Hello,

We build farm equipment and sell it from our catalogue, through dealers, to spraying contractors and growers' co-operatives. They want a battery-driven spraying quadcopter for paddies, terraces and wet fields where a tractor can't go. We expect to sell 1,500 a year.

It should carry 20 litres of spray and weigh no more than 25 kg dry, with its battery. With a full load it must be able to hover for 7 minutes and have a total thrust of at least 1.75 times its weight, for gusts. We need 4 L/min or more through the 110-03 flat-fan tips with M8 threads that our dealers stock, at 3 bar, and no dripping once spraying stops.

Customers already own packs and chargers, so it has to take their pack: 14 cells, 51.8 V, 22 Ah, 6.85 kg. Its hard case measures 254 x 111 mm by 173 mm high, with a bow handle on top, and its lead ends in a keyed anti-spark plug. A gloved operator must be able to change it in the field without tools.

Between fields the aircraft rides in a pick-up, in a space 1.2 m by 1.2 m and 0.8 m high. One person has to get it ready to fly, again without tools.

It is hosed down every evening, so we ask for IP65. Spray, fertiliser and sun will reach everything outside. Landings are rough: allow for touching down full with a sideways load of half the aircraft's weight, shared by its feet.

Our aim is a works cost below 4,500 euros without the pack, with tooling spread over three years. How and where the parts are made is up to you.

Regards,
Product management

# The design

**What the load asks of the rotors**

The mass budget comes to about 26.2 kg dry, so I size for 46.2 kg, or 453 N, at take-off. On average each rotor carries 113 N in hover. The brief's reserve asks for 198 N from each; I aim at 223 N, which gives 4 × 223 / 453 = 1.97.

The pack fixes the energy. With 80% of 22 Ah usable, 7 minutes allows 151 A. That makes large, slow propellers the first decision.

**Choices weighed**

| Question | Taken | Alternative | Why the alternative loses |
|---|---|---|---|
| Propeller | 914 mm | 762 mm | Hover power rises by 914/762 = 1.2; endurance falls from 8.3 to 6.9 min |
| Transport | Arms fold in two planes | Arms fold in one plane | Hinges on a side are 418 mm apart, but each arm reaches 555 mm to its rotor, so the arms would collide |
| Arm lock | Over-centre cam on springs | Screwed sleeve | Its preload depends on the operator, and dried spray gets into the thread |
| Tank | Rotationally moulded | Blow moulded | A dearer mould, with only 4,500 tanks in three years to pay for it |
| Water | Seal each electrical unit | Seal the shells | Long seams, opened for service |

**Four arms past two beams**

The frame is a rectangle of 25 x 60 x 2 box tube, 310 mm over its side beams, sloping 12° down to the tail. The front arms fold back outside the side beams and the rear arms fold forward under the front ones, 149 mm apart. Both swing planes dip 8° to the nose, which brings the open drives to within 17 mm of the same height. The rotor axes stand about 1,190 mm apart lengthwise, leaving some 270 mm between propeller tips.

The tank hangs between the beams. Its load acts 45 mm ahead of the rotors' centre, so the front pair takes 54% of the liquid. The pack stands 154 mm behind the centre, so its 6.85 × 154 = 1,055 kg mm works against the liquid's 20 × 45 = 900 kg mm. The electronics in the nose offset part of the rest. As the tank empties, the balance moves a little to the rear.

**Thrust through a hinge**

Full thrust gives 223 N × 0.555 m = 124 N m at the hinge.

- **Tube:** carbon-epoxy, 40 x 37 mm. At the root's end the stress is 223 × 457 / 1,683 mm³ = 61 MPa. The 37 mm bore also holds the coiled slack of leads and hose.
- **Fork:** its lugs are 51 mm apart between centres, so each takes 2.4 kN.
- **Bushes:** 33 mm apart, 3.75 kN each, against a rating of 9.5 kN.
- **Pin:** an 8 mm shoulder screw of class 12.9. With 9 mm between lug and bush centres it bends at 2,430 × 9 / 50.3 = 435 MPa, well under its yield.

The cam presses a hardened pad on six disc springs with 600 N; I estimate that full thrust needs 375 N. The cam stops 15° past dead centre, and a leaf spring catches the lever. No tool is needed.

**Motor against propeller**

| | Needed | Available |
|---|---|---|
| Torque, full hover, mean of the four | 4.4 N m | 4.5 N m continuous |
| Torque, full thrust at 4,300 rpm | 8.6 N m | 9.5 N m |
| Current, full thrust | 8.6 / 0.0955 = 90 A | 120 A controller |

Direct drive at 100 rpm/V needs no reducer. Two 6901 bearings carry the shaft, and its head takes the lift into the lower one. Four M4 screws run from the tube clamp through columns in the controller box into the motor's base, so thrust doesn't bend the box's lid.

Each blade pulls about 3.2 kN at 4,300 rpm. On a 12 mm pin in a 12 mm eye that is 22 MPa. The root is moulded in two shots, because one thick shot would leave voids. A top plate ties the two pins together.

**Spray without drips**

Four 110-03 tips pass 1.2 L/min each at 3 bar, 4.8 L/min in all; the pump gives 5. Each nozzle sits in an arm's end, under the rotor. A 25 N spring holds its diaphragm shut against 500 mm² of wetted area, so it opens at 0.5 bar.

**Materials and processes at 1,500 aircraft a year**

| Pieces | Material | Process | What it asks of the shape |
|---|---|---|---|
| Beams | Aluminium 6061-T6 | Sawn box tube | Straight, drilled in a jig |
| Corners, forks, clamps, collars | Aluminium 6061-T6 | Slices of extrusions, machined | One constant section each |
| Skids | Aluminium 6061-T6 | Bent tube | One plane, one radius of 50 mm |
| Arm roots, latches, motor bases, bell caps, controller boxes and lids, skid sockets | Aluminium A380 | Die-cast; fits machined | Draft, ribs, even walls |
| Cam levers; pads | Stainless 420 | Investment-cast; metal injection moulded | Hardened |
| Shafts, pivot pins | Stainless 303 | Turned | Round |
| Hub plates | Aluminium 6061-T6 | Laser-cut, reamed | Flat |
| Battery bay | Aluminium 5052-H32 | Laser-cut, folded | Open corners |
| Blades and cores | PA6-GF30 | Moulded in two shots | Fibres along the span |
| Tank | HDPE | Rotationally moulded | 6 mm edge radii |
| Tank lids | PP | Moulded | Elastic catches |
| Shells | ASA | Moulded | 2.2 mm walls |
| Nozzle bodies | Acetal | Moulded; seats and threads machined | Cored passages |

Stators, magnet rings, bearings, controllers, carbon tubes, pump, meter, radars and electronics are bought. The cost aim favours extrusion slices for the forks, where milling from solid would waste most of the block.

**Power, leads and hoses**

At full thrust the shafts take 4 × 8.6 × 450 = 15.5 kW, so the pack gives 350 to 380 A for seconds; its plug is rated at 400 A for 10 s. Two distribution boards share this, each with its own pair of leads through the left beam and each feeding two drives. The boards lie under sealed covers, the modules are potted, and the controller boxes have gaskets.

Two power leads, a signal lead and a 6 mm hose run inside each arm. They are wound as a coil, which gives up length when the arm folds; the fork's grommet takes their pull.

**Building and repairing it**

Beams and corners are bonded first; the side beams' top screws wait for the battery bay, whose flanges some of them also clamp. Landing gear, battery bay, boards and forks follow, then the complete arms, the shells, the tank and last the propellers, each balanced on the bench.

- **Pack:** two straps and a plug.
- **Tank:** two plugs, two hoses and four screws.
- **Motor:** six screws; it lifts off on its leads and uncovers the controller.
- **Propeller:** four screws, with the blades in place.

**Check against the brief**

| Target | Verdict |
|---|---|
| 20 L | About 22 L to the brim by estimate; to be tested by filling |
| 25 kg dry | Missed: about 26.2 kg. Metal sockets, steel levers and thick forks cost most of the excess. All the metal parts together have to lose 1.2 kg, plus whatever the fuses, switches, stronger stators, wider stance and the power socket's seal and cap add, and their strength must be worked out again |
| Thrust 1.75 × weight | 1.97 calculated; 4,300 rpm takes 43 V before losses, so the pack's sag at 380 A has to be worked out; to be tested |
| 7 min hover, full | 5.6 kW at the shafts / 0.85 / 51.8 V = 127 A, so 8.3 min; to be tested |
| 4 L/min at 3 bar, M8 tips | 4.8 L/min by rating; to be tested at all four tips |
| No dripping | To be tested |
| Customers' pack, no tools | Size met: 257 x 120 mm bay for 254 x 111 mm, with a foam pad taking up the 9 mm. No tools, but to be tried in gloves; please confirm the plug's type and its 400 A |
| 1.2 x 1.2 x 0.8 m | Met: about 0.82 x 1.04 x 0.72 m; the stowed rear blades set the width |
| Made ready without tools | Tools: met, as levers, catches, clips and straps work by hand. One person lifts 19.4 kg with the pack out; the hand forces have to be measured |
| IP65 | To be tested; the power socket has no seal or cap in the model yet, and needs both |
| Spray, fertiliser, sun | Not shown: aluminium is anodised or painted, but the plastics' UV grades and the insulation of carbon from aluminium have to be settled, then tested |
| Sideways landing | 57 N a foot if all four share it. But the feet stand about 195 mm out and the centre of mass lies above 390 mm (liquid 490, pack 392), so this load can lift one skid. Two feet then take 113 N each: 113 × 417 / 375 = 126 MPa in the front leg, before its share of the weight. A wider stance has to be worked out, with the weight added; legs and sockets to be tested |
| 4,500 euros | Not costed; quotes have to settle it before release. Extrusion slices, the rotationally moulded tank and direct drive serve it |

Some weak spots stay open. At full weight the motors have only 3% of continuous torque in hand on average, and a small shift of the load toward one pair uses that up. The stators need more continuous torque, sized for the harder-worked pair. Nothing senses an unlocked arm; the operator has to look. A sealed switch on each arm, pressed by the lever when it shuts on the tube, must keep all the motors from starting until the four arms are locked. Its seat by the lever, its lead's way and its input have to be worked out, as the flight controller's five sockets are taken. There is no main fuse, only the pack's protection and the controllers' cut-outs. Each board's plus lead needs a fuse next to the power socket, chosen to carry 380 / 2 = 190 A for seconds and still break a short circuit. The beam has no room for both beside the socket, so a sealed holder within reach has to be worked out too. The blade's neck, at an estimated 43 MPa, relies on its two shots fusing, so it needs a spin and fatigue test. The stowage clips are sure of an arm only up to 0.7 g, and a rough track can give more. So two hook-and-loop straps, 25 mm wide and 1.2 m long, come in the box. One goes round both front arms behind the battery, the other round both rear arms behind the front legs, 1,020 mm each. They draw the arms against their clips, and come off before the arms unfold.

The model that follows doesn't yet have the fuses, the arm switches, the transport straps, the stronger stators, the wider stance, the power socket's seal and cap or the lighter metal parts. All seven hold up its release: the first six because people could be hurt, the last because you set 25 kg.

design.py (build123d, millimetres) builds the pieces and their assembly, and ends with product, the parts list, where each made piece names the folder of its shop programs. Part 1 of 5:

FILE: design.py
"""20-litre spraying quadcopter. x points to the tail, y to the right wing, z up; the feet stand on z = 0."""
import functools
import math
from collections import namedtuple

from build123d import *


# Frame: a rectangle of box tubes that slopes down to the tail. Its own x runs along the side beams.
CENTRE_Z, FRAME_SLOPE = 469, 12
BEAM_W, BEAM_H, BEAM_WALL, BEAM_R = 25, 60, 2, 2
BEAM_Y, BEAM_END, CROSS_X = 142.5, 205, 262.5
FRAME_IN, FRAME_OUT, FRAME_END, BEAM_TOP = BEAM_Y - BEAM_W / 2, BEAM_Y + BEAM_W / 2, CROSS_X + BEAM_W / 2, BEAM_H / 2
STUB_PLAY, STUB_END, CROSS_STUB_END, STUB_LEAD = 0.2, 143, 84, 1  # the play is the bond line
STUB_W, STUB_H = BEAM_W - 2 * (BEAM_WALL + STUB_PLAY), BEAM_H - 2 * (BEAM_WALL + STUB_PLAY)
STUB_SCREWS_X, CROSS_SCREW_Y, INNER_SCREW_Y = (150, 166), 114, 92
RIVET_NUT_D, RIVET_NUT_HEAD, RIVET_NUT_L = 6, 7, 8  # blind rivet nut M4, as set
CABLE_WAY_D, CORNER_WAY_D, LEAD_WAY_D, PLUG_WAY_D = 18, 25, 17, 18
REST_SCREWS_X, PLUG_X, PLUG_SCREWS = (-85, 76), 119, 19
SHELL_SCREW_Y, NOSE_SCREWS_Z, BOARD_SCREW_Y, BOARD_SCREW_Z = 70, (18, -12), 30, 18

# Folds: the arms swing in two planes that dip to the nose, the front one above the beams and the rear one below.
SWING_DIP, STAGGER, PIN_X, PIN_Y = 8, 74.4, 209.2, 203.5
ARM_ANGLE, PIN_OFFSET, ARM_LENGTH = 49, 20, 555
FOLD = 180 - ARM_ANGLE
FORK_GAP, FORK_LUG, FORK_BASE, FORK_FROM, FORK_TO, FORK_EYE, FORK_ROOT_R = 44, 7, 10, -59, 17, 11, 2
FORK_BACK, FORK_TOP = PIN_Y - FRAME_OUT, FORK_GAP / 2 + FORK_LUG
FORK_FACE = FORK_BACK - FORK_BASE
FORK_SCREWS, CORNER_WAY_X, FORK_WAY_X = ((6, 14), (6, -14), (-23, 14), (-23, -14)), -5, -7
HINGE_D, HINGE_L, BUSH_D, BUSH_L, BUSH_FLANGE_D, BUSH_FLANGE = 8, 60, 10, 9.5, 15, 1  # shoulder screw 8 x 60 in two flanged composite bushes 8 x 10 x 9.5
KNUCKLE_H, KNUCKLE_R, SADDLE_R, SADDLE_WALL, ROOT_HEEL = FORK_GAP - 2 * BUSH_FLANGE - 0.5, 9.5, 16, 2.2, -17
HEEL_Y, HEEL_FROM, HEEL_TO = -28.5, -6, 4  # the heel reaches past the fork's countersinks, and swings clear of the latch's eye
ROOT_W, ROOT_H, BLOCK_FROM, BLOCK_TO, SLEEVE_D, SLEEVE_TO, SLEEVE_TAPER, ROOT_SCREW_X = 48, 51, 19, 50, 47, 98, 0.3, 35
TUBE_D, TUBE_BORE, TUBE_FROM, TUBE_PAST, LEAD_IN = 40, 37, 23, 40, 0.6
COLLAR_X, COLLAR_D, COLLAR_L, COLLAR_SLIT, COLLAR_LUG, COLLAR_LUG_H, COLLAR_SCREW_Y = 186, 46, 26, 2, -28.6, 16, -25
LATCH_PIN, LEVER_PIN, LATCH_PIN_D = (10, -38), (98, -38), 5
LATCH_T, LATCH_WIDE, LATCH_EYES, LATCH_BOSS_D, LATCH_NARROW, LATCH_SLOT, LATCH_SLOT_FROM = 12, 40, 43, 9, 26, 14, 58
CAM_R, CAM_THROW, CAM_PAST, LEVER_W, LEVER_L = 8, 3, 15, 13.2, 54  # the cam stops past its dead centre
LATCH_SWING, LATCH_REST, LEVER_SWING = 30, 5, 120  # with the arm folded away, the latch rests so far inward
CLIP_W, CLIP_WALL, CLIP_RIB, CLIP_MOUTH, CLIP_FOOT, CLIP_SCREWS_Z = 22, 7.5, 4.5, 42, 4.5, (-52, -80)
CLIP_X, CLIP_Y = PIN_X - COLLAR_X, PIN_Y + PIN_OFFSET

# Drive: its origin is where the motor's axis meets the tube's; x points outward, z up the shaft.
CLAMP_FROM, CLAMP_TO, CLAMP_D, CLAMP_W, CLAMP_TOP, CLAMP_SLIT, CLAMP_LUG, CLAMP_FOOT = -48, 42, 46, 58, 25.5, 2, 7, -36
CLAMP_SCREWS_X, CLAMP_SCREW_Z, CLAMP_WINDOWS_X, WINDOW_W, WINDOW_H, WINDOW_Z = (-34, -8, 18), -27.5, (-22, 18), 8, 24, -1
CLAMP_LUG_TO, CLAMP_LUG_R, CLAMP_HOLES_X = 30, 6, (-10, 6)
CLAMP_FLANGE_W, EAR_L, EAR_T, EAR_PLAY = 53, 16, 5, 0.15  # the flange lies within the box's skirt, and its ears in the skirt's notches
BOX_FROM, BOX_TO, BOX_W, BOX_TOP, BOX_WALL, BOX_LID, BOX_SKIRT = -82, 45, 59, 44.5, 2.5, 3, 3
MOTOR_SCREWS = [(x, y) for x in CLAMP_WINDOWS_X for y in (-24.5, 24.5)]  # from below, through ears, box and lid into the carrier
BOX_LID_SCREWS, BOX_PEGS = [[(x, y) for y in (-23.5, 23.5)] for x in (-55, 36)]
DRIVE_WAY_X, DRIVE_WAY_D, PHASE_WAY_X, PHASE_WAY_D, PHASE_D, PHASE_PCD = 2, 18, 34, 13, 4, 6
BOX_GASKET_T, BOX_GAP, COLUMN_D, BOX_BOSS_D = 1.5, 1, 12, 10  # the lid stands on its collars, and squeezes the foam gasket by a third
FINS_X, FINS_Z, FINS, FIN_PITCH, FIN_DEEP = (-77, 40), 27.5, 6, 2.5, 0.8
PHASE_JOINTS = ((13, 3.5), (-13, 3.5), (13, 9.5))  # on the controller's end: across, and above its foot
CARRIER_Z, CARRIER_TOP, CARRIER_BOSS, CARRIER_SCREWS = BOX_TOP + BOX_LID, 84, 8, ((-21.5, 0), (21.5, 0))
BASE_T, BASE_FLAT_D, BASE_RIM_Z, BASE_RIM_H, BASE_VENTS, BASE_GATE_X = 2.8, 76, 53, 2.5, 30, 51.7
STATOR_PIN_AT, STATOR_PIN_D, STATOR_PIN_L = (0, 21), 3, 10
BEARING_BORE, BEARING_D, BEARING_W, BEARING_BOND, BEARINGS_Z = 12, 24, 6, 0.03, (52, 78)  # ball bearing 6901
STATOR_D, STATOR_BORE, STATOR_Z, STATOR_H, SLOTS, MAGNETS = 96, 30, 60, 16, 36, 42
BELL_D, BELL_BORE, BELL_Z, BELL_TOP, VENTS, VENT_H = 104, 101, 56.5, 83, 18, 4.5
CAP_TOP, SEAT_D, PILOT_D, PILOT_TOP, SHAFT_HEAD_D, SHAFT_HEAD = 93, 52, 16, 97, 15, 2.5
HUB_W, HUB_T, HUB_TOP_T, HUB_PCD, PIVOT_R = 32, 6, 4, 26, 30
PIVOT_D, PIVOT_HEAD_D, PIVOT_SPIGOT_D, PIVOT_SCREW, PIVOT_THREAD, PIVOT_DRILL = 12, 15, 10, 6, 12, 15
BLADE_EYE_D, BLADE_EYE, FRICTION_T, BLADE_SPRING_H = 32, 12, 1, 1
BLADE_GATE, BLADE_GATE_X = 5, BLADE_EYE_D / 2 + 0.2
BLADE_Z = CAP_TOP + HUB_T + FRICTION_T + BLADE_EYE / 2
HUB_TOP_Z = BLADE_Z + BLADE_EYE / 2 + FRICTION_T + BLADE_SPRING_H
# Blade sections: distance from the pivot, leading edge, trailing edge, pitch angle, thickness.
BLADE_ROWS = [(8, 12, 12, 0, 8.6), (20, 16, 18, 3, 8), (45, 18, 24, 13, 5.6), (80, 24, 36, 18, 4.8), (115, 26, 42, 18, 4.4), (180, 25, 36, 14, 4),
              (270, 21, 24, 11, 3.3), (350, 16, 15, 9.5, 2.7), (400, 9, 11, 8.5, 2.1), (427, 3, 6, 8, 1.7)]
CORE_ROWS = [(9, 9, 2.8), (10, 8, 2.4), (10, 3, 1)]  # the root's core at the first three sections: to the leading side, to the trailing side, thickness
CORE_D, CORE_T, CORE_HUB_D, CORE_KEYS, CORE_KEY_D, CORE_GATE = 27, 3, 15.2, ((26, 2), (36, 3)), 3, 2
BLADE_DROOP, DROOP_FROM = 1, 45  # at rest the blade hangs by this angle; in flight its tip rises by 20
NOZZLE_D, NOZZLE_TO, NOZZLE_STUB_X, NOZZLE_STUB_D, NOZZLE_STUB_Z, NOZZLE_SCREW_X, VALVE_THREAD = 44, 63, 50, 13, -29, 35, 39

# Skids: corners of the centre line, seen from the side; each lies in a plane that splays out from the beam.
SKID_D, SKID_WALL, SKID_R, SKID_Y, SKID_SPLAY, SKID_SHORT = 20, 1.5, 50, 145, 6.9, 22
FOOT_D, FOOT_L, FEET_X = 28, 36, (-311, 297)
SKID_CORNERS = [(-190, 478.7), (-416, 129), (-369, 14), (-272, 14), (-153, 89), (136, 89), (258, 14), (407, 14), (200, 395.8)]
SOCKET_D, SOCKET_FLANGE, SOCKET_L, SOCKET_BOLT, SOCKET_INSIDE, SOCKET_WEB, SOCKET_FILL = 27, 7, (82, 100), 22, INNER_SCREW_Y - 7, 4, (9.5, 9)

# Shells: each facet is a plane through three corners, and has its mirror image.
SHELL_WALL, NOSE_SEAM, TAIL_SEAM = 2.2, 520, 452
NOSE_RIM = [(-411, 0, NOSE_SEAM), (-383, 99, NOSE_SEAM), (-325, 160, NOSE_SEAM)]
NOSE_TOP = [(NOSE_RIM[0], NOSE_RIM[1], (-380, 0, 575)), (NOSE_RIM[1], NOSE_RIM[2], (-356, 99, 568)), ((-380, 0, 575), (-214, 0, 609), (-356, 99, 568)),
            ((-356, 99, 568), (-304, 157, 554), (-209, 72, 601)), ((-209, 72, 601), (-240, 158, 563), (-146, 159, 551)), (NOSE_RIM[2], (-146, 161, 520), (-304, 158, 554)),
            ((-146, 0, 520), (-146, 160, 520), (-148, 0, 560))]
NOSE_NOTCH = [((-207, 0, 530), (-207, 70, 530), (-210, 0, 610)), ((-207, 74, 530), (-144, 142, 530), (-210, 75, 610))]
NOSE_EDGE = [(-440, NOSE_SEAM), (-318, NOSE_SEAM), (-298, 538), (-208, 546.5), (-146, 536), (-100, 536)]
CHIN_Z = 441
CHIN = [(NOSE_RIM[0], NOSE_RIM[1], (-382, 0, CHIN_Z)), (NOSE_RIM[1], NOSE_RIM[2], (-357, 92, CHIN_Z)), (NOSE_RIM[2], (-290, 159, 520), (-297, 153, 457)),
        ((-310, 160, 520), (-268, 125, 520), (-304, 152, 457)), ((-400, 0, CHIN_Z), (-200, 0, CHIN_Z), (-300, 90, CHIN_Z)), ((-400, 95, CHIN_Z), (-200, 95, CHIN_Z), (-300, 153, 457))]
CAMERA_AT, CAMERA_W, CAMERA_H, CAMERA_DEEP, CAMERA_TILT, BRACKET_T = (-372, 0, 464), 104, 38, 30, 20, 2
RECESS_TOP = CAMERA_AT[2] + 23 + BRACKET_T
CAMERA_RECESS = [((-400, 0, RECESS_TOP), (-300, 0, RECESS_TOP), (-350, 50, RECESS_TOP)), ((-400, 66, 490), (-340, 60, 490), (-340, 62, 440)), ((-344, 0, 490), (-344, 50, 490), (-342, 0, 440))]
CHEEK_RECESS = [((-400, 0, 506), (-300, 0, 506), (-350, 50, 506)), ((-362, 105, 506), (-326, 143, 506), (-350, 96, 457)),
                ((-371, 106, 506), (-362, 105, 506), (-350, 96, 457)), ((-327, 151, 506), (-326, 143, 506), (-309, 139, 457))]
NOSE_SCREWS, TAIL_SCREWS = ((-376, 90), (-329, 142)), ((339, 52), (313, 124))
PLATE_Z, PLATE_T, PLATE_SCREWS, BRACKET_SCREW_Y = 499, 2, ((-362, 42), (-298, 95)), 22
PLATE_BACK, GUSSET_T, GUSSET_TOE, GUSSET_OFF, GUSSET_CLEAR = -286, 1.2, -335, 11.5, 1.5
CAMERA_WAY_X, RADAR_WAY_X, RADAR_WAY_Z = -350, -314, 410
POST_AT, POST_D, POST_TOP, POST_SEAT = (-223, 139), 31, 612, 572
RADAR_X, RADAR_BOX_TO, RADAR_BOX_W, RADAR_BOX_Z, RADAR_SCREWS = -365, -286, 96, 374, ((40, 382), (40, 428))
RADAR_BOX_SCREWS, HEIGHT_RADAR_AT, HEIGHT_RADAR_SCREW_Y = ((-330, 25), (-298, 25)), -322, 40
TAIL_RIM = [(358, 0, TAIL_SEAM), (340, 105, TAIL_SEAM), (300, 158, TAIL_SEAM)]
TAIL_TOP = [(TAIL_RIM[0], TAIL_RIM[1], (292, 0, 519)), (TAIL_RIM[1], TAIL_RIM[2], (282, 108, 510)), ((213, 0, 543), (213, 100, 532), (292, 0, 519)),
            ((213, 104, 532), (205, 159, 482), (279, 110, 512)), (TAIL_RIM[2], (160, 161, 452), (205, 159, 482)), ((158, 0, 470), (158, 160, 470), (169, 0, 520)),
            ((158, 152, 470), (174, 161, 470), (169, 152, 520))]
TAIL_NOTCH = [((214, 0, 455), (214, 100, 455), (217, 0, 545)), ((160, 130, 455), (210, 130, 455), (160, 132, 520))]  # square, so that the battery lifts out
TAIL_EDGE = [(120, 471), (158, 471), (205, 460), (279, 468), (298, TAIL_SEAM), (390, TAIL_SEAM)]
TAIL_PAN = [(TAIL_RIM[0], TAIL_RIM[1], (345, 0, 405)), (TAIL_RIM[1], TAIL_RIM[2], (327, 98, 405)), (TAIL_RIM[2], (276, 142, 452), (290, 138, 405)),
            ((345, 0, 412), (345, 100, 412), (280, 0, 377))]

# Tank: three faceted bodies, two necks and an outlet.
TANK_WALL, TANK_R, TANK_FRONT, TANK_REAR, TANK_FLOOR, TANK_WAIST_Y = 3, 6, -202, 94, 250, 125
SHOULDER = ((-128, 0, 549), (-128, 100, 549), (96, 0, 519))
TANK_HEAD = [SHOULDER, ((-128, 148, 520), (90, 148, 520), (0, 146, 590)), ((TANK_FRONT, 0, 540), (TANK_FRONT, 60, 540), (TANK_FRONT, 0, 600)),
             ((TANK_FRONT, 73, 540), (-128, 148, 540), (TANK_FRONT, 73, 600)), ((TANK_FRONT, 0, 615), (TANK_FRONT, 60, 615), (-166, 0, 644)),
             ((-100, 0, 644), (0, 0, 644), (0, 50, 644)), ((-160, 86, 644), (40, 86, 644), (0, 147, 592)), ((TANK_FRONT, 74, 615), (-166, 86, 644), (-130, 147, 583)),
             ((TANK_REAR, 0, 520), (TANK_REAR, 60, 520), (TANK_REAR, 0, 580)), ((TANK_REAR, 0, 596), (TANK_REAR, 60, 596), (62, 0, 644))]
TANK_WAIST = [((-128, 0, 570), (-128, 100, 570), (96, 0, 540)), ((0, TANK_WAIST_Y, 450), (50, TANK_WAIST_Y, 450), (0, TANK_WAIST_Y, 500)), ((-201, 0, 500), (-201, 60, 500), (-201, 0, 550)),
              ((-199, 66, 500), (-142, 128, 500), (-199, 66, 550)), ((92, 0, 450), (92, 60, 450), (92, 0, 500)), ((-150, 128, 474), (90, 128, 423), (-150, 100, 452)),
              ((-150, 0, 452), (90, 0, 401), (-150, 60, 452))]
TANK_SUMP = [((-100, 0, 500), (0, 0, 500), (0, 50, 500)), ((0, 109, 300), (50, 109, 300), (0, 109, 400)), ((-196, 0, 450), (-196, 60, 450), (-196, 0, 500)),
             ((-196, 0, 428), (-196, 60, 428), (-55, 0, TANK_FLOOR)), ((-196, 84, 428), (-55, 84, TANK_FLOOR), (-120, 109, 400)), ((-196, 64, 450), (-152, 109, 450), (-196, 64, 500)),
             ((-50, 0, TANK_FLOOR), (0, 0, TANK_FLOOR), (0, 50, TANK_FLOOR)), ((-50, 62, TANK_FLOOR), (20, 62, TANK_FLOOR), (0, 109, 276)),
             ((72, 0, 320), (72, 60, 320), (72, 0, 400)), ((72, 0, 322), (72, 60, 322), (14, 0, TANK_FLOOR))]
TANK_CHANNEL = [((-100, 0, 634), (0, 0, 634), (0, 30, 634)), ((-100, 38, 634), (0, 38, 634), (0, 52, 644))]
TANK_GRIP = [((-16, 140, 552), (2, 140, 552), (-4, 139, 576)), ((-16, 140, 552), (-28, 139, 576), (-24, 148, 545)), ((2, 140, 552), (7, 139, 576), (10, 148, 545)),
             ((-16, 140, 552), (2, 140, 552), (10, 148, 545)), ((-28, 139, 576), (7, 139, 576), (10, 148, 585))]
LID_AT, LID_TILT, LID_L, LID_W, LID_H, LID_R, LID_WALL = (-26, 92, 692), 10, 200, 130, 15, 26, 3
LID_RECESS_L, LID_RECESS_W, LID_RECESS_Y, LID_RECESS_H, CATCH_W = 148, 32, 23, 10, 48
LID_RIM_L, LID_RIM_W, LID_RIM_R, LID_RIM_T, LID_RIM_H = 151, 81, 6, 2.5, 30
RING_L, RING_W, RING_R, RING_BOTTOM, RING_WALL = 192, 122, 23, -30, 2.5
NECK_L, NECK_W, NECK_R = 183, 113, 16  # 2 mm clear of the ring all round, for the scatter of its shrinkage
GASKET_T, GASKET_W, GASKET_SQUEEZE, NECK_TOP, MOUTH_L, MOUTH_W, MOUTH_R = 5, 5, 1.6, -17, 160, 92, 10
SPIGOT_T, SPIGOT_H, SPIGOT_PLAY = 1.2, 2.8, 0.2  # the ring's spigot in the tank's milled mouth
RING_TOP = GASKET_SQUEEZE - GASKET_T - LID_WALL
OUTLET_AT, OUTLET_TILT, OUTLET_D, OUTLET_L, OUTLET_BORE = (-50, 0, 274), 40, 44, 24, 25
PUMP_SCREWS, PUMP_AT = [(x, y) for x in (-10, 4) for y in (-33, 33)], (-8, 0, 221)
REST_W, REST_WALL, REST_FROM, REST_ARCH, REST_TO = 22, 2.5, -138, (-30, 46.4), 86
TANK_SCREWS, REST_SLOTS, REST_WEB, REST_HOLE_D = ((-118, 43), (56, 56)), (11.2, 13.4), 3, 6.5  # x and z of the frame; the front slots locate the tank, the rear ones let it grow
BATTERY = (111, 254, 173)  # 14 cells, 22 Ah, on its side
HANDLE_L, HANDLE_W, HANDLE_T, HANDLE_RISE, HANDLE_WELL = 110, 22, 12, 20, 12  # a gloved hand has 110 by 32 under the bar
BAY_FROM, BAY_TO, BAY_Z, BAY_T, BAY_R, BAY_WALL_TOP, BAY_FLANGE = 97, 220, 304, 1.5, 2, 390, 23
STRAP_Y, STRAP_W, STRAP_T = 85, 25, 1.5
BOARD_L, BOARD_W, BOARD_R, BOARD_T, BOARD_STAND, BOARD_HOLE_D = 130, 48, 3, 2, 5, 4.3
COVER_L, COVER_W, COVER_WALL, COVER_ROOF_T, STANDOFF_L = 176, 54, 2, 3, 17
SEAL_T, SEAL_SQUEEZE, BLOCK_GRIP = 4, 1, 0.4
LUG_REACH, BLOCK_SQUEEZE = 20, 1.2  # from a ring lug's bolt to the lead's insulation
SUPPLY_AT, MOTOR_AT, AUX_X, BUS_X, BUS_PORTS_Y = (44, 17), (58, 8.5), -22, 15, (-11.25, -3.75, 3.75, 11.25)  # the board's terminals and sockets
TERMINALS, TERMINAL_PITCH, TERMINAL_HOLE_D = ((SUPPLY_AT, 5), (MOTOR_AT, 4), ((-MOTOR_AT[0], MOTOR_AT[1]), 4)), 2.54, 1.5  # each pair's place and its rows of pins
LEAD_Z, AUX_Z, BUS_Z = [BOARD_T + high for high in (8, 2.6, 14)]
# The leads of a board, whose +x is on the aircraft's left: diameter, the end at which it leaves, where it starts, and its y in the seals, which all pass at LEAD_Z.
BOARD_LEADS = {**{f"supply {pole}": (6.5, 1, (SUPPLY_AT[0], up * SUPPLY_AT[1], LEAD_Z), up * SUPPLY_AT[1]) for pole, up in (("plus", 1), ("minus", -1))}, "aux": (4, -1, (AUX_X - 13, 0, AUX_Z), 0),
               **{f"{hand} {pole}": (5, end, (end * MOTOR_AT[0], up * MOTOR_AT[1], LEAD_Z), up * MOTOR_AT[1]) for hand, end in (("left", 1), ("right", -1)) for pole, up in (("plus", 1), ("minus", -1))},
               **{name: (3, end, (BUS_X, y, BUS_Z), out) for (name, end, out), y in zip((("aux bus", -1, -19), ("right bus", -1, -14.5), ("left bus", 1, 0), ("link", -1, 14.5)), BUS_PORTS_Y)}}

PITCH = {3: 0.5, 4: 0.7, 5: 0.8, 6: 1, 8: 1.25, 10: 1}
X, Y, Z = Vector(1, 0, 0), Vector(0, 1, 0), Vector(0, 0, 1)
UP, DOWN = (Align.CENTER, Align.CENTER, Align.MIN), (Align.CENTER, Align.CENTER, Align.MAX)
FRAME = Pos(0, 0, CENTRE_Z) * Rot(0, FRAME_SLOPE, 0)
SWING = Pos(0, 0, CENTRE_Z) * Rot(0, -SWING_DIP, 0)
FORK_IN_FRAME = FRAME.inverse() * SWING * Pos(-PIN_X, -PIN_Y, STAGGER)
ARM_IN_FORK = Rot(0, 0, 180 + ARM_ANGLE) * Pos(0, -PIN_OFFSET, 0)
OUTLET = Pos(OUTLET_AT) * Rot(0, 180 + OUTLET_TILT, 0)

# A hole that is drilled after forming. tap: the length of its thread; sink: its countersink's diameter.
Hole = namedtuple("Hole", "at along d depth tap sink ream", defaults=(0, 0, False))


def point(place, *at):
    return (place * Pos(*at)).position


def way(place, *along):
    return point(place, *along) - place.position


def polar(r, angle):
    return r * math.cos(math.radians(angle)), r * math.sin(math.radians(angle))


def circle_of(d, count, first=45):
    return [polar(d / 2, first + k * 360 / count) for k in range(count)]


def both_sides(spots):
    return [(x, side * y) for x, y in spots for side in (-1, 1)]


def rod(at, along, d, length, draft=0):
    """A round pin that narrows by its draft on the way from at."""
    plane = Plane(Vector(at), z_dir=Vector(along))
    return Solid.make_cone(d / 2, d / 2 - length * math.tan(math.radians(draft)), length, plane) if draft else Solid.make_cylinder(d / 2, length, plane)


def brick(x0, x1, y0, y1, z0, z1):
    return Solid.make_box(x1 - x0, y1 - y0, z1 - z0, Plane((x0, y0, z0)))


def outline(corners, plane=Plane.XY):
    """A flat face through corners (u, v) or (u, v, radius)."""
    if sum(a[0] * b[1] - a[1] * b[0] for a, b in zip(corners, [*corners[1:], corners[0]])) < 0:
        corners = corners[::-1]
    spots, edges, ends = [Vector(c[0], c[1]) for c in corners], [], []
    for k, c in enumerate(corners):
        a, b = (spots[k - 1] - spots[k]).normalized(), (spots[(k + 1) % len(spots)] - spots[k]).normalized()
        r, half = c[2] if len(c) > 2 else 0, math.radians(a.get_angle(b)) / 2
        ends.append((spots[k] + a * r / math.tan(half), spots[k] + (a + b).normalized() * (r / math.sin(half) - r), spots[k] + b * r / math.tan(half)) if r else (spots[k],) * 3)
    for k, (start, middle, end) in enumerate(ends):
        if (end - start).length > 1e-6:
            edges.append(Edge.make_three_point_arc(start, middle, end))
        if (ends[(k + 1) % len(ends)][0] - end).length > 1e-6:
            edges.append(Edge.make_line(end, ends[(k + 1) % len(ends)][0]))
    return plane * Face(Wire(edges))


def rounded(x0, x1, y0, y1, r=0):
    return [(x0, y0, r), (x1, y0, r), (x1, y1, r), (x0, y1, r)]


def centred(length, width, r=0):
    return rounded(-length / 2, length / 2, -width / 2, width / 2, r)


def drafted(face, along, length, draft=1):
    """The face drawn out along a direction, narrowing by its draft; a negative draft widens it."""
    along = Vector(along).normalized()
    face = face if face.normal_at().dot(along) > 0 else -face
    return Solid.extrude_taper(face, along * length, draft) if draft else Solid.extrude(face, along * length)


def tapered(corners, z0, z1, draft=1):
    return drafted(outline(corners, Plane.XY.offset(z0)), (0, 0, z1 - z0), abs(z1 - z0), draft)


def turned(profile, axis=Axis.Z):
    """A body of revolution from (radius, place along the axis)."""
    return Solid.revolve(outline(profile, Plane.XZ) if axis == Axis.Z else outline([(p[1], p[0], *p[2:]) for p in profile]), 360, axis)


def facet_plane(corners, inside):
    a, b, c = map(Vector, corners)
    normal = (b - a).cross(c - a).normalized()
    return Plane(a, z_dir=normal if normal.dot(a - Vector(inside)) > 0 else -normal)


def faceted(facets, inside, inset=0, mirrored=True, reach=330):
    """The convex body round the point inside, bounded by the facets moved in by inset."""
    body, seen = Solid.make_box(2 * reach, 2 * reach, 2 * reach, Plane(Vector(inside) - Vector(reach, reach, reach))), []
    for corners in [*facets, *([[(x, -y, z) for x, y, z in f] for f in facets] if mirrored else [])]:
        plane = facet_plane(corners, inside).offset(-inset)
        if not any((plane.z_dir - p.z_dir).length < 1e-6 and abs((plane.origin - p.origin).dot(p.z_dir)) < 1e-6 for p in seen):
            seen.append(plane)
            body = body.split(plane, Keep.BOTTOM)
    return body.solid()


def softened(core, r):
    """The body grown by r, so that all its edges are rounded."""
    with BuildPart() as body:
        add(core)
        offset(amount=r, kind=Kind.ARC)
    return body.part.solid()


def frame_facet(*corners):
    return [tuple(point(FRAME, *c)) for c in corners]


def core_d(hole):
    return round(hole.d - PITCH[hole.d] + 0.025, 1) if hole.tap else hole.d


def drill(holes):
    """Cuts the holes, each with its drill's point, thread and countersink, from the piece that is being built."""
    cuts = []
    for h in holes:
        r, mouth = core_d(h) / 2, [(h.sink / 2 + 1, 1), (h.d / 2, -(h.sink - h.d) / 2)] if h.sink else [(h.d / 2, 1)]
        thread = [(h.d / 2, -h.tap), (r, -h.tap)] if h.tap else []
        cuts.append(Plane(Vector(h.at), z_dir=-Vector(h.along)).location * turned([(0, 1), *mouth, *thread, (r, -h.depth), (0, -h.depth - 0.6 * r)]))
    for cut in cuts:
        add(cut, mode=Mode.SUBTRACT)


def tapped_through(at, along, d, wall):
    return Hole(at, along, d, wall + 3.5 * PITCH[d], wall + 2 * PITCH[d])


# ---------------------------------------------------------------- frame

def clip_place(front, side):
    return SWING * Rot(0, 0 if front else 180, 0) * Pos(-CLIP_X, side * CLIP_Y, STAGGER) * Rot(0, 0, 0 if side > 0 else 180)


def nut_hole(at, along):
    return Hole(at, along, RIVET_NUT_D, BEAM_WALL + 1, sink=RIVET_NUT_HEAD)


def side_beam_nuts(*sides):
    """On top for rest and socket, and for the clips in the side that faces out."""
    clips = [point(FRAME.inverse() * clip_place(front, 1), 0, 0, z) for front in (True, False) for z in CLIP_SCREWS_Z]
    return [*[nut_hole((x, 0, BEAM_TOP), -Z) for x in (*REST_SCREWS_X, PLUG_X - PLUG_SCREWS, PLUG_X + PLUG_SCREWS)], *[nut_hole((p.X, side * BEAM_W / 2, p.Z), -side * Y) for p in clips for side in sides]]


def cross_beam_nuts(nose, tail):
    """For board and tee, and for the nose pan or the tail pan."""
    return [*[nut_hole((end * BOARD_SCREW_Y, -BEAM_W / 2, up * BOARD_SCREW_Z), Y) for end in (-1, 1) for up in (-1, 1)], nut_hole((0, 0, -BEAM_TOP), Z),
            *[nut_hole((end * SHELL_SCREW_Y, BEAM_W / 2, z), -Y) for end in (-1, 1) for z in NOSE_SCREWS_Z if nose], *[nut_hole((end * SHELL_SCREW_Y, 0, -BEAM_TOP), Z) for end in (-1, 1) if tail]]


def side_beam_holes():
    return [*[Hole((end * x, 0, up * BEAM_TOP), -up * Z, 4.5, 4) for x in STUB_SCREWS_X for end in (-1, 1) for up in (-1, 1)],
            *side_beam_nuts(-1, 1), Hole((PLUG_X, 0, BEAM_TOP), -Z, PLUG_WAY_D, 4)]


def cross_beam_holes():
    """x runs across the aircraft; +y is the face toward nose or tail."""
    return [*[Hole((end * x, 0, up * BEAM_TOP), -up * Z, 4.5, 4) for x in (CROSS_SCREW_Y, INNER_SCREW_Y) for end in (-1, 1) for up in (-1, 1)], *cross_beam_nuts(True, True)]


def box_tube(half_length, holes):
    with BuildPart() as tube:
        with BuildSketch(Plane.YZ):
            RectangleRounded(BEAM_W, BEAM_H, BEAM_R)
            Rectangle(BEAM_W - 2 * BEAM_WALL, BEAM_H - 2 * BEAM_WALL, mode=Mode.SUBTRACT)
        extrude(amount=half_length, both=True)
        drill(holes)
    return tube.part


def make_side_beam():
    return box_tube(BEAM_END, side_beam_holes())


def make_cross_beam():
    return box_tube(FRAME_IN, cross_beam_holes())


def corner_section():
    """The extruded L of the front left corner, with its voids."""
    out, inner, fore, aft = -BEAM_Y - STUB_W / 2, -BEAM_Y + STUB_W / 2, -CROSS_X - STUB_W / 2, -CROSS_X + STUB_W / 2
    with BuildSketch() as section:
        add(outline([(-STUB_END, out, 2), (-STUB_END, inner, 2), (-BEAM_END, inner), (-BEAM_END, -FRAME_IN, 0.5), (aft, -FRAME_IN), (aft, -CROSS_STUB_END, 2), (fore, -CROSS_STUB_END, 2),
                     (fore, -FRAME_IN), (-FRAME_END, -FRAME_IN, 0.5), (-FRAME_END, -FRAME_OUT, 2), (-BEAM_END, -FRAME_OUT, 0.5), (-BEAM_END, out)]))
        for void in (rounded(-BEAM_END + 2, -STUB_SCREWS_X[1] - 5, out + 3, inner - 3, 2), rounded(-STUB_SCREWS_X[1] + 5, -STUB_SCREWS_X[0] - 5, out + 3, inner - 3, 2),
                     rounded(-CROSS_X + 9, -BEAM_END - 2, -FRAME_OUT + 9, -FRAME_IN - 3, 1), rounded(fore + 3, -CROSS_X + 6, -FRAME_OUT + 3, -CROSS_SCREW_Y - 5, 2),
                     rounded(fore + 3, aft - 3, 5 - CROSS_SCREW_Y, -INNER_SCREW_Y - 5, 2)):
            add(outline(void), mode=Mode.SUBTRACT)
    return section.sketch.face()


def corner_holes(hand):
    """hand 1: front left and, turned end over end, rear left. hand -1 is its mirror image in z."""
    spots = [point(FORK_IN_FRAME, x, FORK_BACK, z) for x, z in [(CORNER_WAY_X, 0), *FORK_SCREWS]]
    return [Hole((spots[0].X, -FRAME_OUT, hand * spots[0].Z), Y, CORNER_WAY_D, BEAM_W + 1), Hole((-STUB_END, -BEAM_Y, 0), -X, LEAD_WAY_D, round(-spots[0].X - STUB_END)),
            *[tapped_through((p.X, -FRAME_OUT, hand * p.Z), Y, 5, 9) for p in spots[1:]],
            *[Hole((x, y, up * STUB_H / 2), -up * Z, 4, 15, 12) for x, y in [*[(-x, -BEAM_Y) for x in STUB_SCREWS_X], (-CROSS_X, -CROSS_SCREW_Y), (-CROSS_X, -INNER_SCREW_Y)] for up in (-1, 1)]]


def corner_block(hand):
    """Both stubs are bonded into their beams with epoxy, and screwed. The arm's 104 N m shears the bond with 1.7 MPa, so the screws needn't hold by friction."""
    with BuildPart() as block:
        extrude(corner_section(), amount=STUB_H / 2, both=True)
        for up in (-1, 1):  # lead-ins at the ends of both stubs
            for at, out in (((-STUB_END - STUB_LEAD, 0), X), ((0, -CROSS_STUB_END - STUB_LEAD), Y)):
                split(bisect_by=Plane((*at, up * STUB_H / 2), z_dir=out + up * Z), keep=Keep.BOTTOM)
        drill(corner_holes(hand))
    return block.part


def make_left_corner():
    return corner_block(1)


def make_right_corner():
    return corner_block(-1)


LATCH_IN_FORK = point(ARM_IN_FORK, *LATCH_PIN, 0)


def fork_section():
    return outline([(FORK_BACK, -FORK_TOP, 1), (FORK_BACK, FORK_TOP, 1), (-FORK_EYE - 1, FORK_TOP), (-FORK_EYE - 1, FORK_GAP / 2), (FORK_FACE, FORK_GAP / 2, FORK_ROOT_R),
                    (FORK_FACE, -FORK_GAP / 2, FORK_ROOT_R), (-FORK_EYE - 1, -FORK_GAP / 2), (-FORK_EYE - 1, -FORK_TOP)], Plane.YZ)


def fork_lug_edge():
    """The free edge of a lug, from the latch's end round the hinge eye."""
    return [(FORK_FROM, FORK_BACK + 1), (FORK_FROM, 26.5, 7), (FORK_EYE, -19.3, FORK_EYE), (FORK_EYE, 10), (FORK_TO, FORK_FACE - 4), (FORK_TO, FORK_BACK + 1)]


def fork_pin_holes():
    return [Hole((0, 0, FORK_TOP), -Z, HINGE_D, 2 * FORK_TOP + 2, ream=True), *[Hole((LATCH_IN_FORK.X, LATCH_IN_FORK.Y, up * FORK_TOP), -up * Z, LATCH_PIN_D + 0.1, FORK_LUG + 1) for up in (-1, 1)]]


def fork_base_holes():
    return [Hole((FORK_WAY_X, FORK_BACK, 0), -Y, CABLE_WAY_D, FORK_BASE + 1), *[Hole((x, FORK_FACE, z), Y, 5.5, FORK_BASE + 1, sink=11.2) for x, z in FORK_SCREWS]]


def make_hinge_fork():
    """At full thrust each lug carries 2.4 kN, one outward and one inward; the base is thick enough not to be prised up between its screws."""
    with BuildPart() as fork:
        extrude(Pos(FORK_FROM, 0, 0) * fork_section(), amount=FORK_TO - FORK_FROM, dir=X)
        extrude(outline(fork_lug_edge()), amount=FORK_TOP + 1, both=True, mode=Mode.INTERSECT)
        drill(fork_pin_holes() + fork_base_holes())
    return fork.part


CLIP_BACK, CLIP_BORE = FRAME_OUT - CLIP_Y, COLLAR_D / 2 + 0.05


def clip_holes():
    return [Hole((0, CLIP_BACK + CLIP_FOOT, z), -Y, 4.5, CLIP_FOOT + 1) for z in CLIP_SCREWS_Z]


def make_stowage_clip(blank=False):
    """Two ribbed, elastic jaws on a strut; the collar of the folded arm snaps between them, and stays there up to 0.7 g or more."""
    face, out, lip = CLIP_BACK + CLIP_FOOT, CLIP_BORE + CLIP_WALL, CLIP_MOUTH / 2
    jaw = [(-27, 15.5, 2), (-19.5, out - 6, 3), (-7, out, 6), (6, out - 0.5, 6), (22, lip + 7.5, 1), (22.5, lip + 5, 1), (11, lip, 3)]
    rib = [(-23, 9), (-48, 9), (-29, out + 2, 3), (-5, out + 6, 3), (19, lip + 7), (-5, 20)]  # deepest where the jaw leaves the strut
    with BuildPart() as clip:
        side = outline([(CLIP_BACK, CLIP_SCREWS_Z[1] - 9), (face, CLIP_SCREWS_Z[1] - 9, 2), (face, -45, 4), (-29, -17, 2), *[(y, -z, r) for y, z, r in jaw], (0, -lip + 1), (0, lip - 1),
                        *jaw[::-1], (-36, 10, 10), (CLIP_BACK, 10, 3)], Plane.YZ)
        for end in (-1, 1):
            add(drafted(side, end * X, CLIP_W / 2, 0.6))
            extrude(outline([(y, end * z, *r) for y, z, *r in rib], Plane.YZ), amount=CLIP_RIB / 2, both=True)
        for end in (-1, 1):
            add(rod(end * CLIP_W / 2 * X, -end * X, 2 * CLIP_BORE + 0.24, CLIP_W / 2, 0.6), mode=Mode.SUBTRACT)
            add(drafted(outline([(face - 0.6, -41.5, 0.8), (-28.5, -12.5, 1), (-31, 0, 20), (-30.3, 6.8, 1), (face - 0.6, 6.8, 1)], Plane.YZ.offset(end * CLIP_W / 2)), -end * X, CLIP_W / 2 - 1.5), mode=Mode.SUBTRACT)
        if not blank:
            drill(clip_holes())
    return clip.part


# ---------------------------------------------------------------- landing gear

def skid_place(side):
    """The skid's plane: x along the beam, y up the plane to the beam's underside."""
    return FRAME * Pos(0, side * SKID_Y, -BEAM_TOP) * Rot(90 + side * SKID_SPLAY, 0, 0)


def in_skid(x, z):
    p = point(FRAME.inverse(), x, 0, z)
    return Vector(p.X, (p.Z + BEAM_TOP) / math.cos(math.radians(SKID_SPLAY)))


def leg(end):
    """Where the front (0) or rear (1) leg's axis meets the beam, and its way down."""
    top, knee = [in_skid(*c) for c in (SKID_CORNERS[::-1] if end else SKID_CORNERS)[:2]]
    return top, (knee - top).normalized()


def skid_line():
    (front, ahead), (rear, behind) = leg(0), leg(1)
    return [front + ahead * SKID_SHORT, *[in_skid(*c) for c in SKID_CORNERS[1:-1]], rear + behind * SKID_SHORT]


def skid_holes():
    return [Hole(leg(end)[0] + leg(end)[1] * (SOCKET_L[end] - SOCKET_BOLT) + Z * SKID_D / 2, -Z, 4.2, SKID_D + 1) for end in (0, 1)]


def make_skid():
    line = skid_line()
    with BuildPart() as skid:
        with BuildLine():
            FilletPolyline(*line, radius=SKID_R)
        with BuildSketch(Plane(line[0], x_dir=Z, z_dir=line[1] - line[0])):
            Circle(SKID_D / 2)
            Circle(SKID_D / 2 - SKID_WALL, mode=Mode.SUBTRACT)
        sweep()
        drill(skid_holes())
    return skid.part


def socket_place(end, side):
    """z runs down the leg from the beam's underside, y square to the skid's plane."""
    top, down = leg(end)
    return skid_place(side) * Plane(top, x_dir=Z.cross(down), z_dir=down).location


def socket_seat(end, side):
    """The frame's underside as the socket sees it: x and y are the frame's own."""
    return socket_place(end, side).inverse() * FRAME * Pos(0, 0, -BEAM_TOP)


def socket_screws(end, side):
    return [((2 * end - 1) * x, side * y) for x, y in [*[(x, BEAM_Y) for x in STUB_SCREWS_X], (CROSS_X, CROSS_SCREW_Y), (CROSS_X, INNER_SCREW_Y)]]


def socket_holes(end, side):
    seat, length = socket_seat(end, side), SOCKET_L[end]
    return [Hole((0, 0, length), -Z, SKID_D + 0.25, length - SKID_SHORT, sink=SKID_D + 1.5), Hole((0, SOCKET_D / 2, length - SOCKET_BOLT), -Y, 4.2, SOCKET_D + 1),
            *[Hole(point(seat, x, y, 0), way(seat, 0, 0, -1), 4.5, SOCKET_FLANGE + 1) for x, y in socket_screws(end, side)]]

def socket_relief(end, side):
    """Where the tube stands out past the beam, its top is set back to clear the fork."""
    seat = socket_seat(end, side)
    spots = [point(seat, leg(end)[0].X + x, side * y, 0) for x, y, _ in rounded(-SOCKET_D, SOCKET_D, FRAME_OUT - 0.6, FRAME_OUT + 10)]
    return tapered([(p.X, p.Y) for p in spots], -SOCKET_D, SOCKET_D, 0).split(Plane(seat).offset(-2.2), Keep.TOP)


def skid_socket(end, side, blank=False):
    """Webs lead the leg's moments to both pairs of screws, and a rail bears on the corner block, which stands back from the beams. The screws clamp only metal.
    A landing with 62 N of side drift on each foot gives 45 MPa, where the alloy yields at 160."""
    seat, length, sign, stub = socket_seat(end, side), SOCKET_L[end], 2 * end - 1, STUB_SCREWS_X[0] - 10
    inward = [(CROSS_X - 14, CROSS_SCREW_Y - 8), (CROSS_X - 37, FRAME_IN + 0.8)] if end else [(CROSS_X - 14, CROSS_SCREW_Y - 15), (STUB_SCREWS_X[1] + 24, FRAME_IN + 0.8)]  # room for the hose and the battery bay
    edge = [(stub, FRAME_IN + 0.8), (stub, FRAME_OUT - 1), (CROSS_X - 8, FRAME_OUT - 1), (FRAME_END - 5, FRAME_IN), (FRAME_END - 5, SOCKET_INSIDE), (CROSS_X - 14, SOCKET_INSIDE), *inward]
    under, top = Plane(seat * Pos(0, 0, -SOCKET_FLANGE)), Plane(seat)

    def spot(x, y):
        return point(seat, sign * x, side * y, 0)

    def prism(corners, r, draft=0.6):
        spots = [spot(x, y) for x, y, *_ in corners]
        return tapered([(p.X, p.Y, r) for p in spots], min(p.Z for p in spots) - 8, length, draft)

    def web(root, tip, deep, thick=SOCKET_WEB):
        """It runs along the leg, from deep under root to the flange at tip."""
        out = Vector(tip.X - root.X, tip.Y - root.Y)
        plane, high = Plane((root.X, root.Y, 0), x_dir=out, z_dir=out.cross(Z)), min(root.Z, tip.Z) - 4
        wedge = Pos(root.X, root.Y) * tapered(centred(2 * out.length + 20, thick), high, length, 0.6).rotate(Axis.Z, math.degrees(math.atan2(out.Y, out.X)))
        return wedge & Solid.extrude(outline([(0, high), (out.length, high), (out.length - 0.5, tip.Z + 8), (0, deep)], plane.offset(-3)), plane.z_dir * 6)

    with BuildPart() as socket:
        add(prism(edge, 4))
        split(bisect_by=under, keep=Keep.TOP)
        add(rod((0, 0, -20), Z, SOCKET_D + 0.3, length + 20, 0.6))
        add([web(Vector(), spot(CROSS_X - 13, BEAM_Y + 5), 0.7 * length), web(Vector(), spot(*((CROSS_X - 12, CROSS_SCREW_Y + 1) if end else (CROSS_X - 8, CROSS_SCREW_Y - 11))), 0.8 * length)])
        add([web(spot(abs(leg(end)[0].X), BEAM_Y + y), spot(stub + 3, BEAM_Y + y), 0.4 * length, 3.8) for y in (-8.5, 8.5)])
        add(rod((math.copysign(SOCKET_FILL[0], spot(stub, BEAM_Y).X), side * SOCKET_FILL[1], -20), Z, 6, 20 + 0.3 * length, 1))  # fills the narrow corner between the tube and the inner web
        add(prism(rounded(CROSS_X - 9, CROSS_X + 3, SOCKET_INSIDE - 0.5, SOCKET_INSIDE + 2), 0, 0).split(top.offset(-2.2), Keep.TOP))  # a land for the gate
        split(bisect_by=top, keep=Keep.BOTTOM)
        add(socket_relief(end, side), mode=Mode.SUBTRACT)
        add(prism(rounded(CROSS_X - 28, CROSS_X - 12, FRAME_OUT - 6, FRAME_OUT - 2), 1.5).split(top.offset(BEAM_WALL + STUB_PLAY), Keep.BOTTOM).split(top.offset(-1), Keep.TOP))
        add(rod((0, 0, length), -Z, SKID_D - 0.5, length + 20, 1).split(under, Keep.BOTTOM), mode=Mode.SUBTRACT)
        if not blank:
            drill(socket_holes(end, side))
    return socket.part


def make_front_left_socket(blank=False):
    return skid_socket(0, -1, blank)


def make_front_right_socket(blank=False):
    return skid_socket(0, 1, blank)


def make_rear_left_socket(blank=False):
    return skid_socket(1, -1, blank)


def make_rear_right_socket(blank=False):
    return skid_socket(1, 1, blank)


FOOT_EAR, FOOT_EAR_W, FOOT_EAR_L, FOOT_SCREW_Z, FOOT_HOLE_D = 26, 10, 18, 19, 3.2


def make_foot():
    with BuildPart() as foot:
        add(turned([(SKID_D / 2, -FOOT_L / 2), (FOOT_D / 2, -FOOT_L / 2, 1.5), (FOOT_D / 2, FOOT_L / 2, 1.5), (SKID_D / 2, FOOT_L / 2)], Axis.X))
        extrude(outline([(-FOOT_EAR_L / 2, 12), (FOOT_EAR_L / 2, 12), (FOOT_EAR_L / 2 - 2, FOOT_EAR, 6), (2 - FOOT_EAR_L / 2, FOOT_EAR, 6)], Plane.XZ), amount=FOOT_EAR_W / 2, both=True)
        add(brick(-FOOT_L, FOOT_L, -1, 1, 0, FOOT_EAR + 1), mode=Mode.SUBTRACT)
        add(rod((0, -FOOT_EAR_W, FOOT_SCREW_Z), Y, FOOT_HOLE_D, 2 * FOOT_EAR_W), mode=Mode.SUBTRACT)
    return foot.part


# ---------------------------------------------------------------- folding arm: x runs outward from the hinge, which lies on the +y side

CAM_AT = Vector(*LEVER_PIN) + Vector(*polar(CAM_THROW, 180 + CAM_PAST))
# The cam bears on a steel pad, and that on six disc springs, 6 high when free. The shim is chosen so that they stand 4.8 high with the lever shut.
# They then give 600 N (650 at the dead centre), where full thrust asks for 375 N; 0.47 of wear or settling would use up that margin.
DISC_D, DISC_BORE, DISC_T, DISCS, STACK_H, SHIM_D, SHIM_T = 12.5, 6.2, 0.7, 6, 4.8, 12.5, 0.5
CAM_SEAT, CAM_PAD_W, CAM_PAD_T, CAM_HOOK_R, STEM_D, STEM_HOLE_D, PAD_TRAVEL = CAM_AT.X - CAM_R, 12.6, 3, 10, 5.9, 6.1, 0.6
CIRCLIP_BORE, CIRCLIP_D, CIRCLIP_T, POST_T, POST_W, LIP_T = 5, 11, 0.7, 10, 13, 4.5
CAM_PAD_BACK = CAM_SEAT - CAM_PAD_T
POST_FACE, LIP_Y, LIP_TIP = CAM_PAD_BACK - STACK_H - SHIM_T, CAM_AT.Y - CAM_PAD_W / 2 - 0.25, CAM_SEAT + 1
CIRCLIP_X, LIP_TOP, ROOT_PAD = POST_FACE - POST_T - PAD_TRAVEL, LIP_Y - LIP_T, ROOT_H / 2 + 1
SAFETY_T, SAFETY_SCREWS_X, SAFETY_TO, SAFETY_TAB, SAFETY_GRIP, SAFETY_LIFT, PEG_X, PEG_W = 0.8, (57, 65), 120, 13, 2.2, 4.5, 18, 5  # the lever's safety catch
TUBE_SEAT_D, LIP_W, LEVER_TIP, LEVER_Z = TUBE_D + 0.2, 12, -TUBE_D / 2 - LEVER_PIN[1] - 0.1, (LEVER_W - LATCH_SLOT) / 2


def root_gap():
    """The room between the knuckle's two plates, through which leads and hose leave the arm."""
    return drafted(outline(rounded(ROOT_HEEL - 10, BLOCK_FROM, 4 - KNUCKLE_H / 2, KNUCKLE_H / 2 - 4, 2), Plane.XZ.offset(1 - HEEL_Y)), Y, ROOT_W + 10, 1.4)


def root_holes():
    """Two short screws pin the bonded tube; they end within its wall, clear of the leads."""
    return [Hole((0, PIN_OFFSET, KNUCKLE_H / 2), -Z, BUSH_D, KNUCKLE_H + 2, ream=True), *[tapped_through((ROOT_SCREW_X, 0, up * ROOT_PAD), -up * Z, 4, ROOT_PAD - TUBE_D / 2) for up in (-1, 1)],
            Hole((POST_FACE, CAM_AT.Y, 0), -X, STEM_HOLE_D, POST_T + 1)]


def root_pin(up):
    """Half of the cored hole for the bushes."""
    return rod((0, PIN_OFFSET, up * KNUCKLE_H / 2), -up * Z, BUSH_D - 0.4, KNUCKLE_H / 2, 2.1)


def saddle_pocket(up):
    """What is cored out between the hinge's barrel and the saddle."""
    outer, inner = [[(*(Vector(0, PIN_OFFSET) + Vector(*polar(r, angle))),)[:2] for angle in range(110, 251, 20)] for r in (SADDLE_R - SADDLE_WALL, KNUCKLE_R + 0.15)]
    return tapered([*outer, *inner[::-1]], up * KNUCKLE_H / 2, up * 2.5, 2.2)


def root_core():
    """The cored hole for the arm tube with its lead-in, and the way on to the knuckle."""
    mouth = TUBE_SEAT_D / 2 - 0.3
    return turned([(0, BLOCK_FROM - 2), (15, BLOCK_FROM - 2), (15.5, TUBE_FROM), (mouth - 1.45, TUBE_FROM), (mouth, SLEEVE_TO - 1), (mouth + 1, SLEEVE_TO), (0, SLEEVE_TO)], Axis.X)


def root_pocket():
    """What is cored out of the catch's post: the hole for the pad's stem, and a cell under it."""
    cell = outline(rounded(CAM_AT.Y + 6, -SLEEVE_D / 2 - 1.5, -3, 3, 1), Plane.YZ.offset(POST_FACE + 0.5))
    return [rod((POST_FACE + 0.5, CAM_AT.Y, 0), -X, STEM_HOLE_D - 0.4, POST_T + 1.5, 2), drafted(cell, -X, POST_T - 3.5, 3)]


def make_arm_root(blank=False):
    stop = Plane(ARM_IN_FORK.inverse() * Pos(0, FORK_FACE, 0) * Rot(-90, 0, 0))
    with BuildPart() as root:
        # knuckle: two plates, the hinge's barrel, and a wall that ties the barrel to the block
        heel = [(ROOT_HEEL + 0.5, HEEL_Y), (HEEL_FROM, HEEL_Y), (HEEL_TO, -ROOT_W / 2)]
        extrude(outline([*heel, (BLOCK_FROM + 1, -ROOT_W / 2), (BLOCK_FROM + 1, PIN_OFFSET), (-SADDLE_R, PIN_OFFSET), (ROOT_HEEL, 0)]), amount=KNUCKLE_H / 2, both=True)
        split(bisect_by=stop, keep=Keep.BOTTOM)
        for up in (-1, 1):  # the heel clears the fork's fillets
            split(bisect_by=Plane(stop.origin + up * (FORK_GAP / 2 - FORK_ROOT_R) * Z, z_dir=stop.z_dir + up * Z), keep=Keep.BOTTOM)
        add(root_gap(), mode=Mode.SUBTRACT)
        add(brick(0, BLOCK_FROM + 1, PIN_OFFSET - 4, PIN_OFFSET, -KNUCKLE_H / 2, KNUCKLE_H / 2))
        add(rod((0, PIN_OFFSET, -KNUCKLE_H / 2), Z, 2 * KNUCKLE_R, KNUCKLE_H))
        # saddle: when the arm is folded, the loom lies round it at about 3 times the hose's diameter
        flank = outline([(-2 * SADDLE_R, -2 * SADDLE_R), (-SADDLE_R, -2 * SADDLE_R), (SADDLE_R - 3, 0), (-SADDLE_R, 2 * SADDLE_R), (-2 * SADDLE_R, 2 * SADDLE_R)], Plane.XY.offset(-KNUCKLE_H / 2))
        add((rod((0, 0, -KNUCKLE_H / 2), Z, 2 * SADDLE_R, KNUCKLE_H) & Solid.extrude(flank, Z * KNUCKLE_H)).translate(PIN_OFFSET * Y))
        # block, cored from both sides into cells
        cells = []
        for side in (-1, 1):
            add(drafted(outline(rounded(BLOCK_FROM, BLOCK_TO, -ROOT_H / 2, ROOT_H / 2, 2), Plane.XZ), side * Y, ROOT_W / 2, 1))
            for x in (BLOCK_FROM + 3.2 + k * 9.1 for k in range(3)):
                for z0, z1 in ((1.2, 11.4), (13.8, 23), (-11.4, -1.2), (-23, -13.8)):
                    cells.append(drafted(outline(rounded(x, x + 6.8, z0, z1, 1), Plane.XZ.offset(-side * (ROOT_W / 2 + 0.1))), -side * Y, ROOT_W / 2 - 4, 2.2))
        add(cells, mode=Mode.SUBTRACT)
        sleeve = SLEEVE_D / 2 - 0.1  # beyond the post it has draft for the slide under the lip
        add(turned([(0, BLOCK_FROM + 0.5), (sleeve, BLOCK_FROM + 0.5), (sleeve, POST_FACE), (sleeve - SLEEVE_TAPER, SLEEVE_TO, 1), (0, SLEEVE_TO)], Axis.X))
        for side in (-1, 1):
            add([drafted(outline(rounded(ROOT_SCREW_X - 4.5, ROOT_SCREW_X + 4.5, *sorted((up * (ROOT_H / 2 - 1.5), up * ROOT_PAD))), Plane.XZ), side * Y, 4.5, 1) for up in (-1, 1)])
        # catch: a ribbed post for the pad and its springs, with a lip that keeps the pad from turning and backs its hook
        add(drafted(outline(rounded(POST_FACE - POST_T - 0.2, POST_FACE, -POST_W / 2, POST_W / 2, 1), Plane.XZ.offset(21)), -Y, -LIP_TOP - 21, 0.8))
        add(brick(POST_FACE - 2, POST_FACE, LIP_Y - 0.5, CAM_AT.Y + SHIM_D / 2, -LIP_W / 2, LIP_W / 2))  # a square seat for the springs
        rib = drafted(outline(rounded(BLOCK_TO - 1, POST_FACE - POST_T + 1, -2.2, 2.2), Plane.XZ.offset(22)), -Y, 10, 2)
        add(rib.split(Plane((BLOCK_TO, -ROOT_W / 2 + 0.2, 0), z_dir=(-1, -3, 0)), Keep.BOTTOM))
        lip = outline([(POST_FACE - 2, LIP_TOP), (POST_FACE + 2, LIP_TOP), (LIP_TIP, LIP_Y - 2.5, 1), (LIP_TIP, LIP_Y - 0.15), (POST_FACE - 2, LIP_Y + 0.05)])
        extrude(lip, amount=LIP_W / 2, both=True)
        add([root_core(), root_pin(-1), root_pin(1), saddle_pocket(-1), saddle_pocket(1), *root_pocket()], mode=Mode.SUBTRACT)
        if not blank:
            add(rod((TUBE_FROM, 0, 0), X, TUBE_SEAT_D, SLEEVE_TO), mode=Mode.SUBTRACT)
            drill(root_holes())
    return root.part


def make_cam_pad():
    """Hardened, so that the cam doesn't wear it. Its origin is on its back."""
    half, r, groove = CAM_PAD_W / 2, STEM_D / 2, CIRCLIP_X - CAM_PAD_BACK
    end = groove - CIRCLIP_T - 2
    with BuildPart() as pad:
        extrude(outline([(0, -half), (CAM_PAD_T + 1.7, -half, 0.5), (CAM_PAD_T + 1.7, -1), (CAM_PAD_T, 0), (CAM_PAD_T, half, 1), (0, half)]), amount=LIP_W / 2, both=True)
        add(rod((CAM_PAD_T + CAM_HOOK_R, 0, -LIP_W), Z, 2 * CAM_HOOK_R, 2 * LIP_W), mode=Mode.SUBTRACT)
        add(turned([(0, 0), (r, 0), (r, groove), (CIRCLIP_BORE / 2, groove), (CIRCLIP_BORE / 2, groove - CIRCLIP_T - 0.1), (r, groove - CIRCLIP_T - 0.1), (r, end + 0.5), (r - 0.5, end), (0, end)], Axis.X))
    return pad.part


def make_disc_springs():
    """Six in series, as they stand with the lever shut."""
    pitch, ends = STACK_H / DISCS, [(DISC_D / 2, DISC_BORE / 2), (DISC_BORE / 2, DISC_D / 2)]
    with BuildPart() as stack:
        for k in range(DISCS):
            (low, high), z, lap = ends[k % 2], k * pitch, 0.01
            add(turned([(low, z - lap), (high, z + pitch - DISC_T), (high, z + pitch + lap), (low, z + DISC_T)]))
    return stack.part


def make_circlip():
    """It keeps the pad in the post, and its springs under 300 N, when the lever is open."""
    with BuildPart() as clip:
        add(washer(CIRCLIP_BORE, CIRCLIP_D, CIRCLIP_T))
        extrude(outline([(0, -2), (1.5, -2), (CIRCLIP_D, -4), (CIRCLIP_D, 4), (1.5, 2), (0, 2)]), amount=CIRCLIP_T, mode=Mode.SUBTRACT)
    return clip.part


LATCH_L, LATCH_EYE_GAP, LATCH_GATE_X = LEVER_PIN[0] - LATCH_PIN[0], 12, (9, 27)


def latch_holes():
    return [Hole((0, 0, LATCH_EYES / 2), -Z, LATCH_PIN_D + 0.1, LATCH_EYES + 1), Hole((LATCH_L, 0, LATCH_NARROW / 2), -Z, LATCH_PIN_D, LATCH_NARROW + 2),
            *[tapped_through((x, 0, LATCH_NARROW / 2), -Z, 3, (LATCH_NARROW - LATCH_SLOT) / 2) for x in SAFETY_SCREWS_X]]


def latch_pin(up):
    """The cored hole in one eye."""
    return rod((0, 0, up * LATCH_EYES / 2), -up * Z, LATCH_PIN_D - 0.2, LATCH_EYES / 2 - LATCH_EYE_GAP / 2, 1.6)
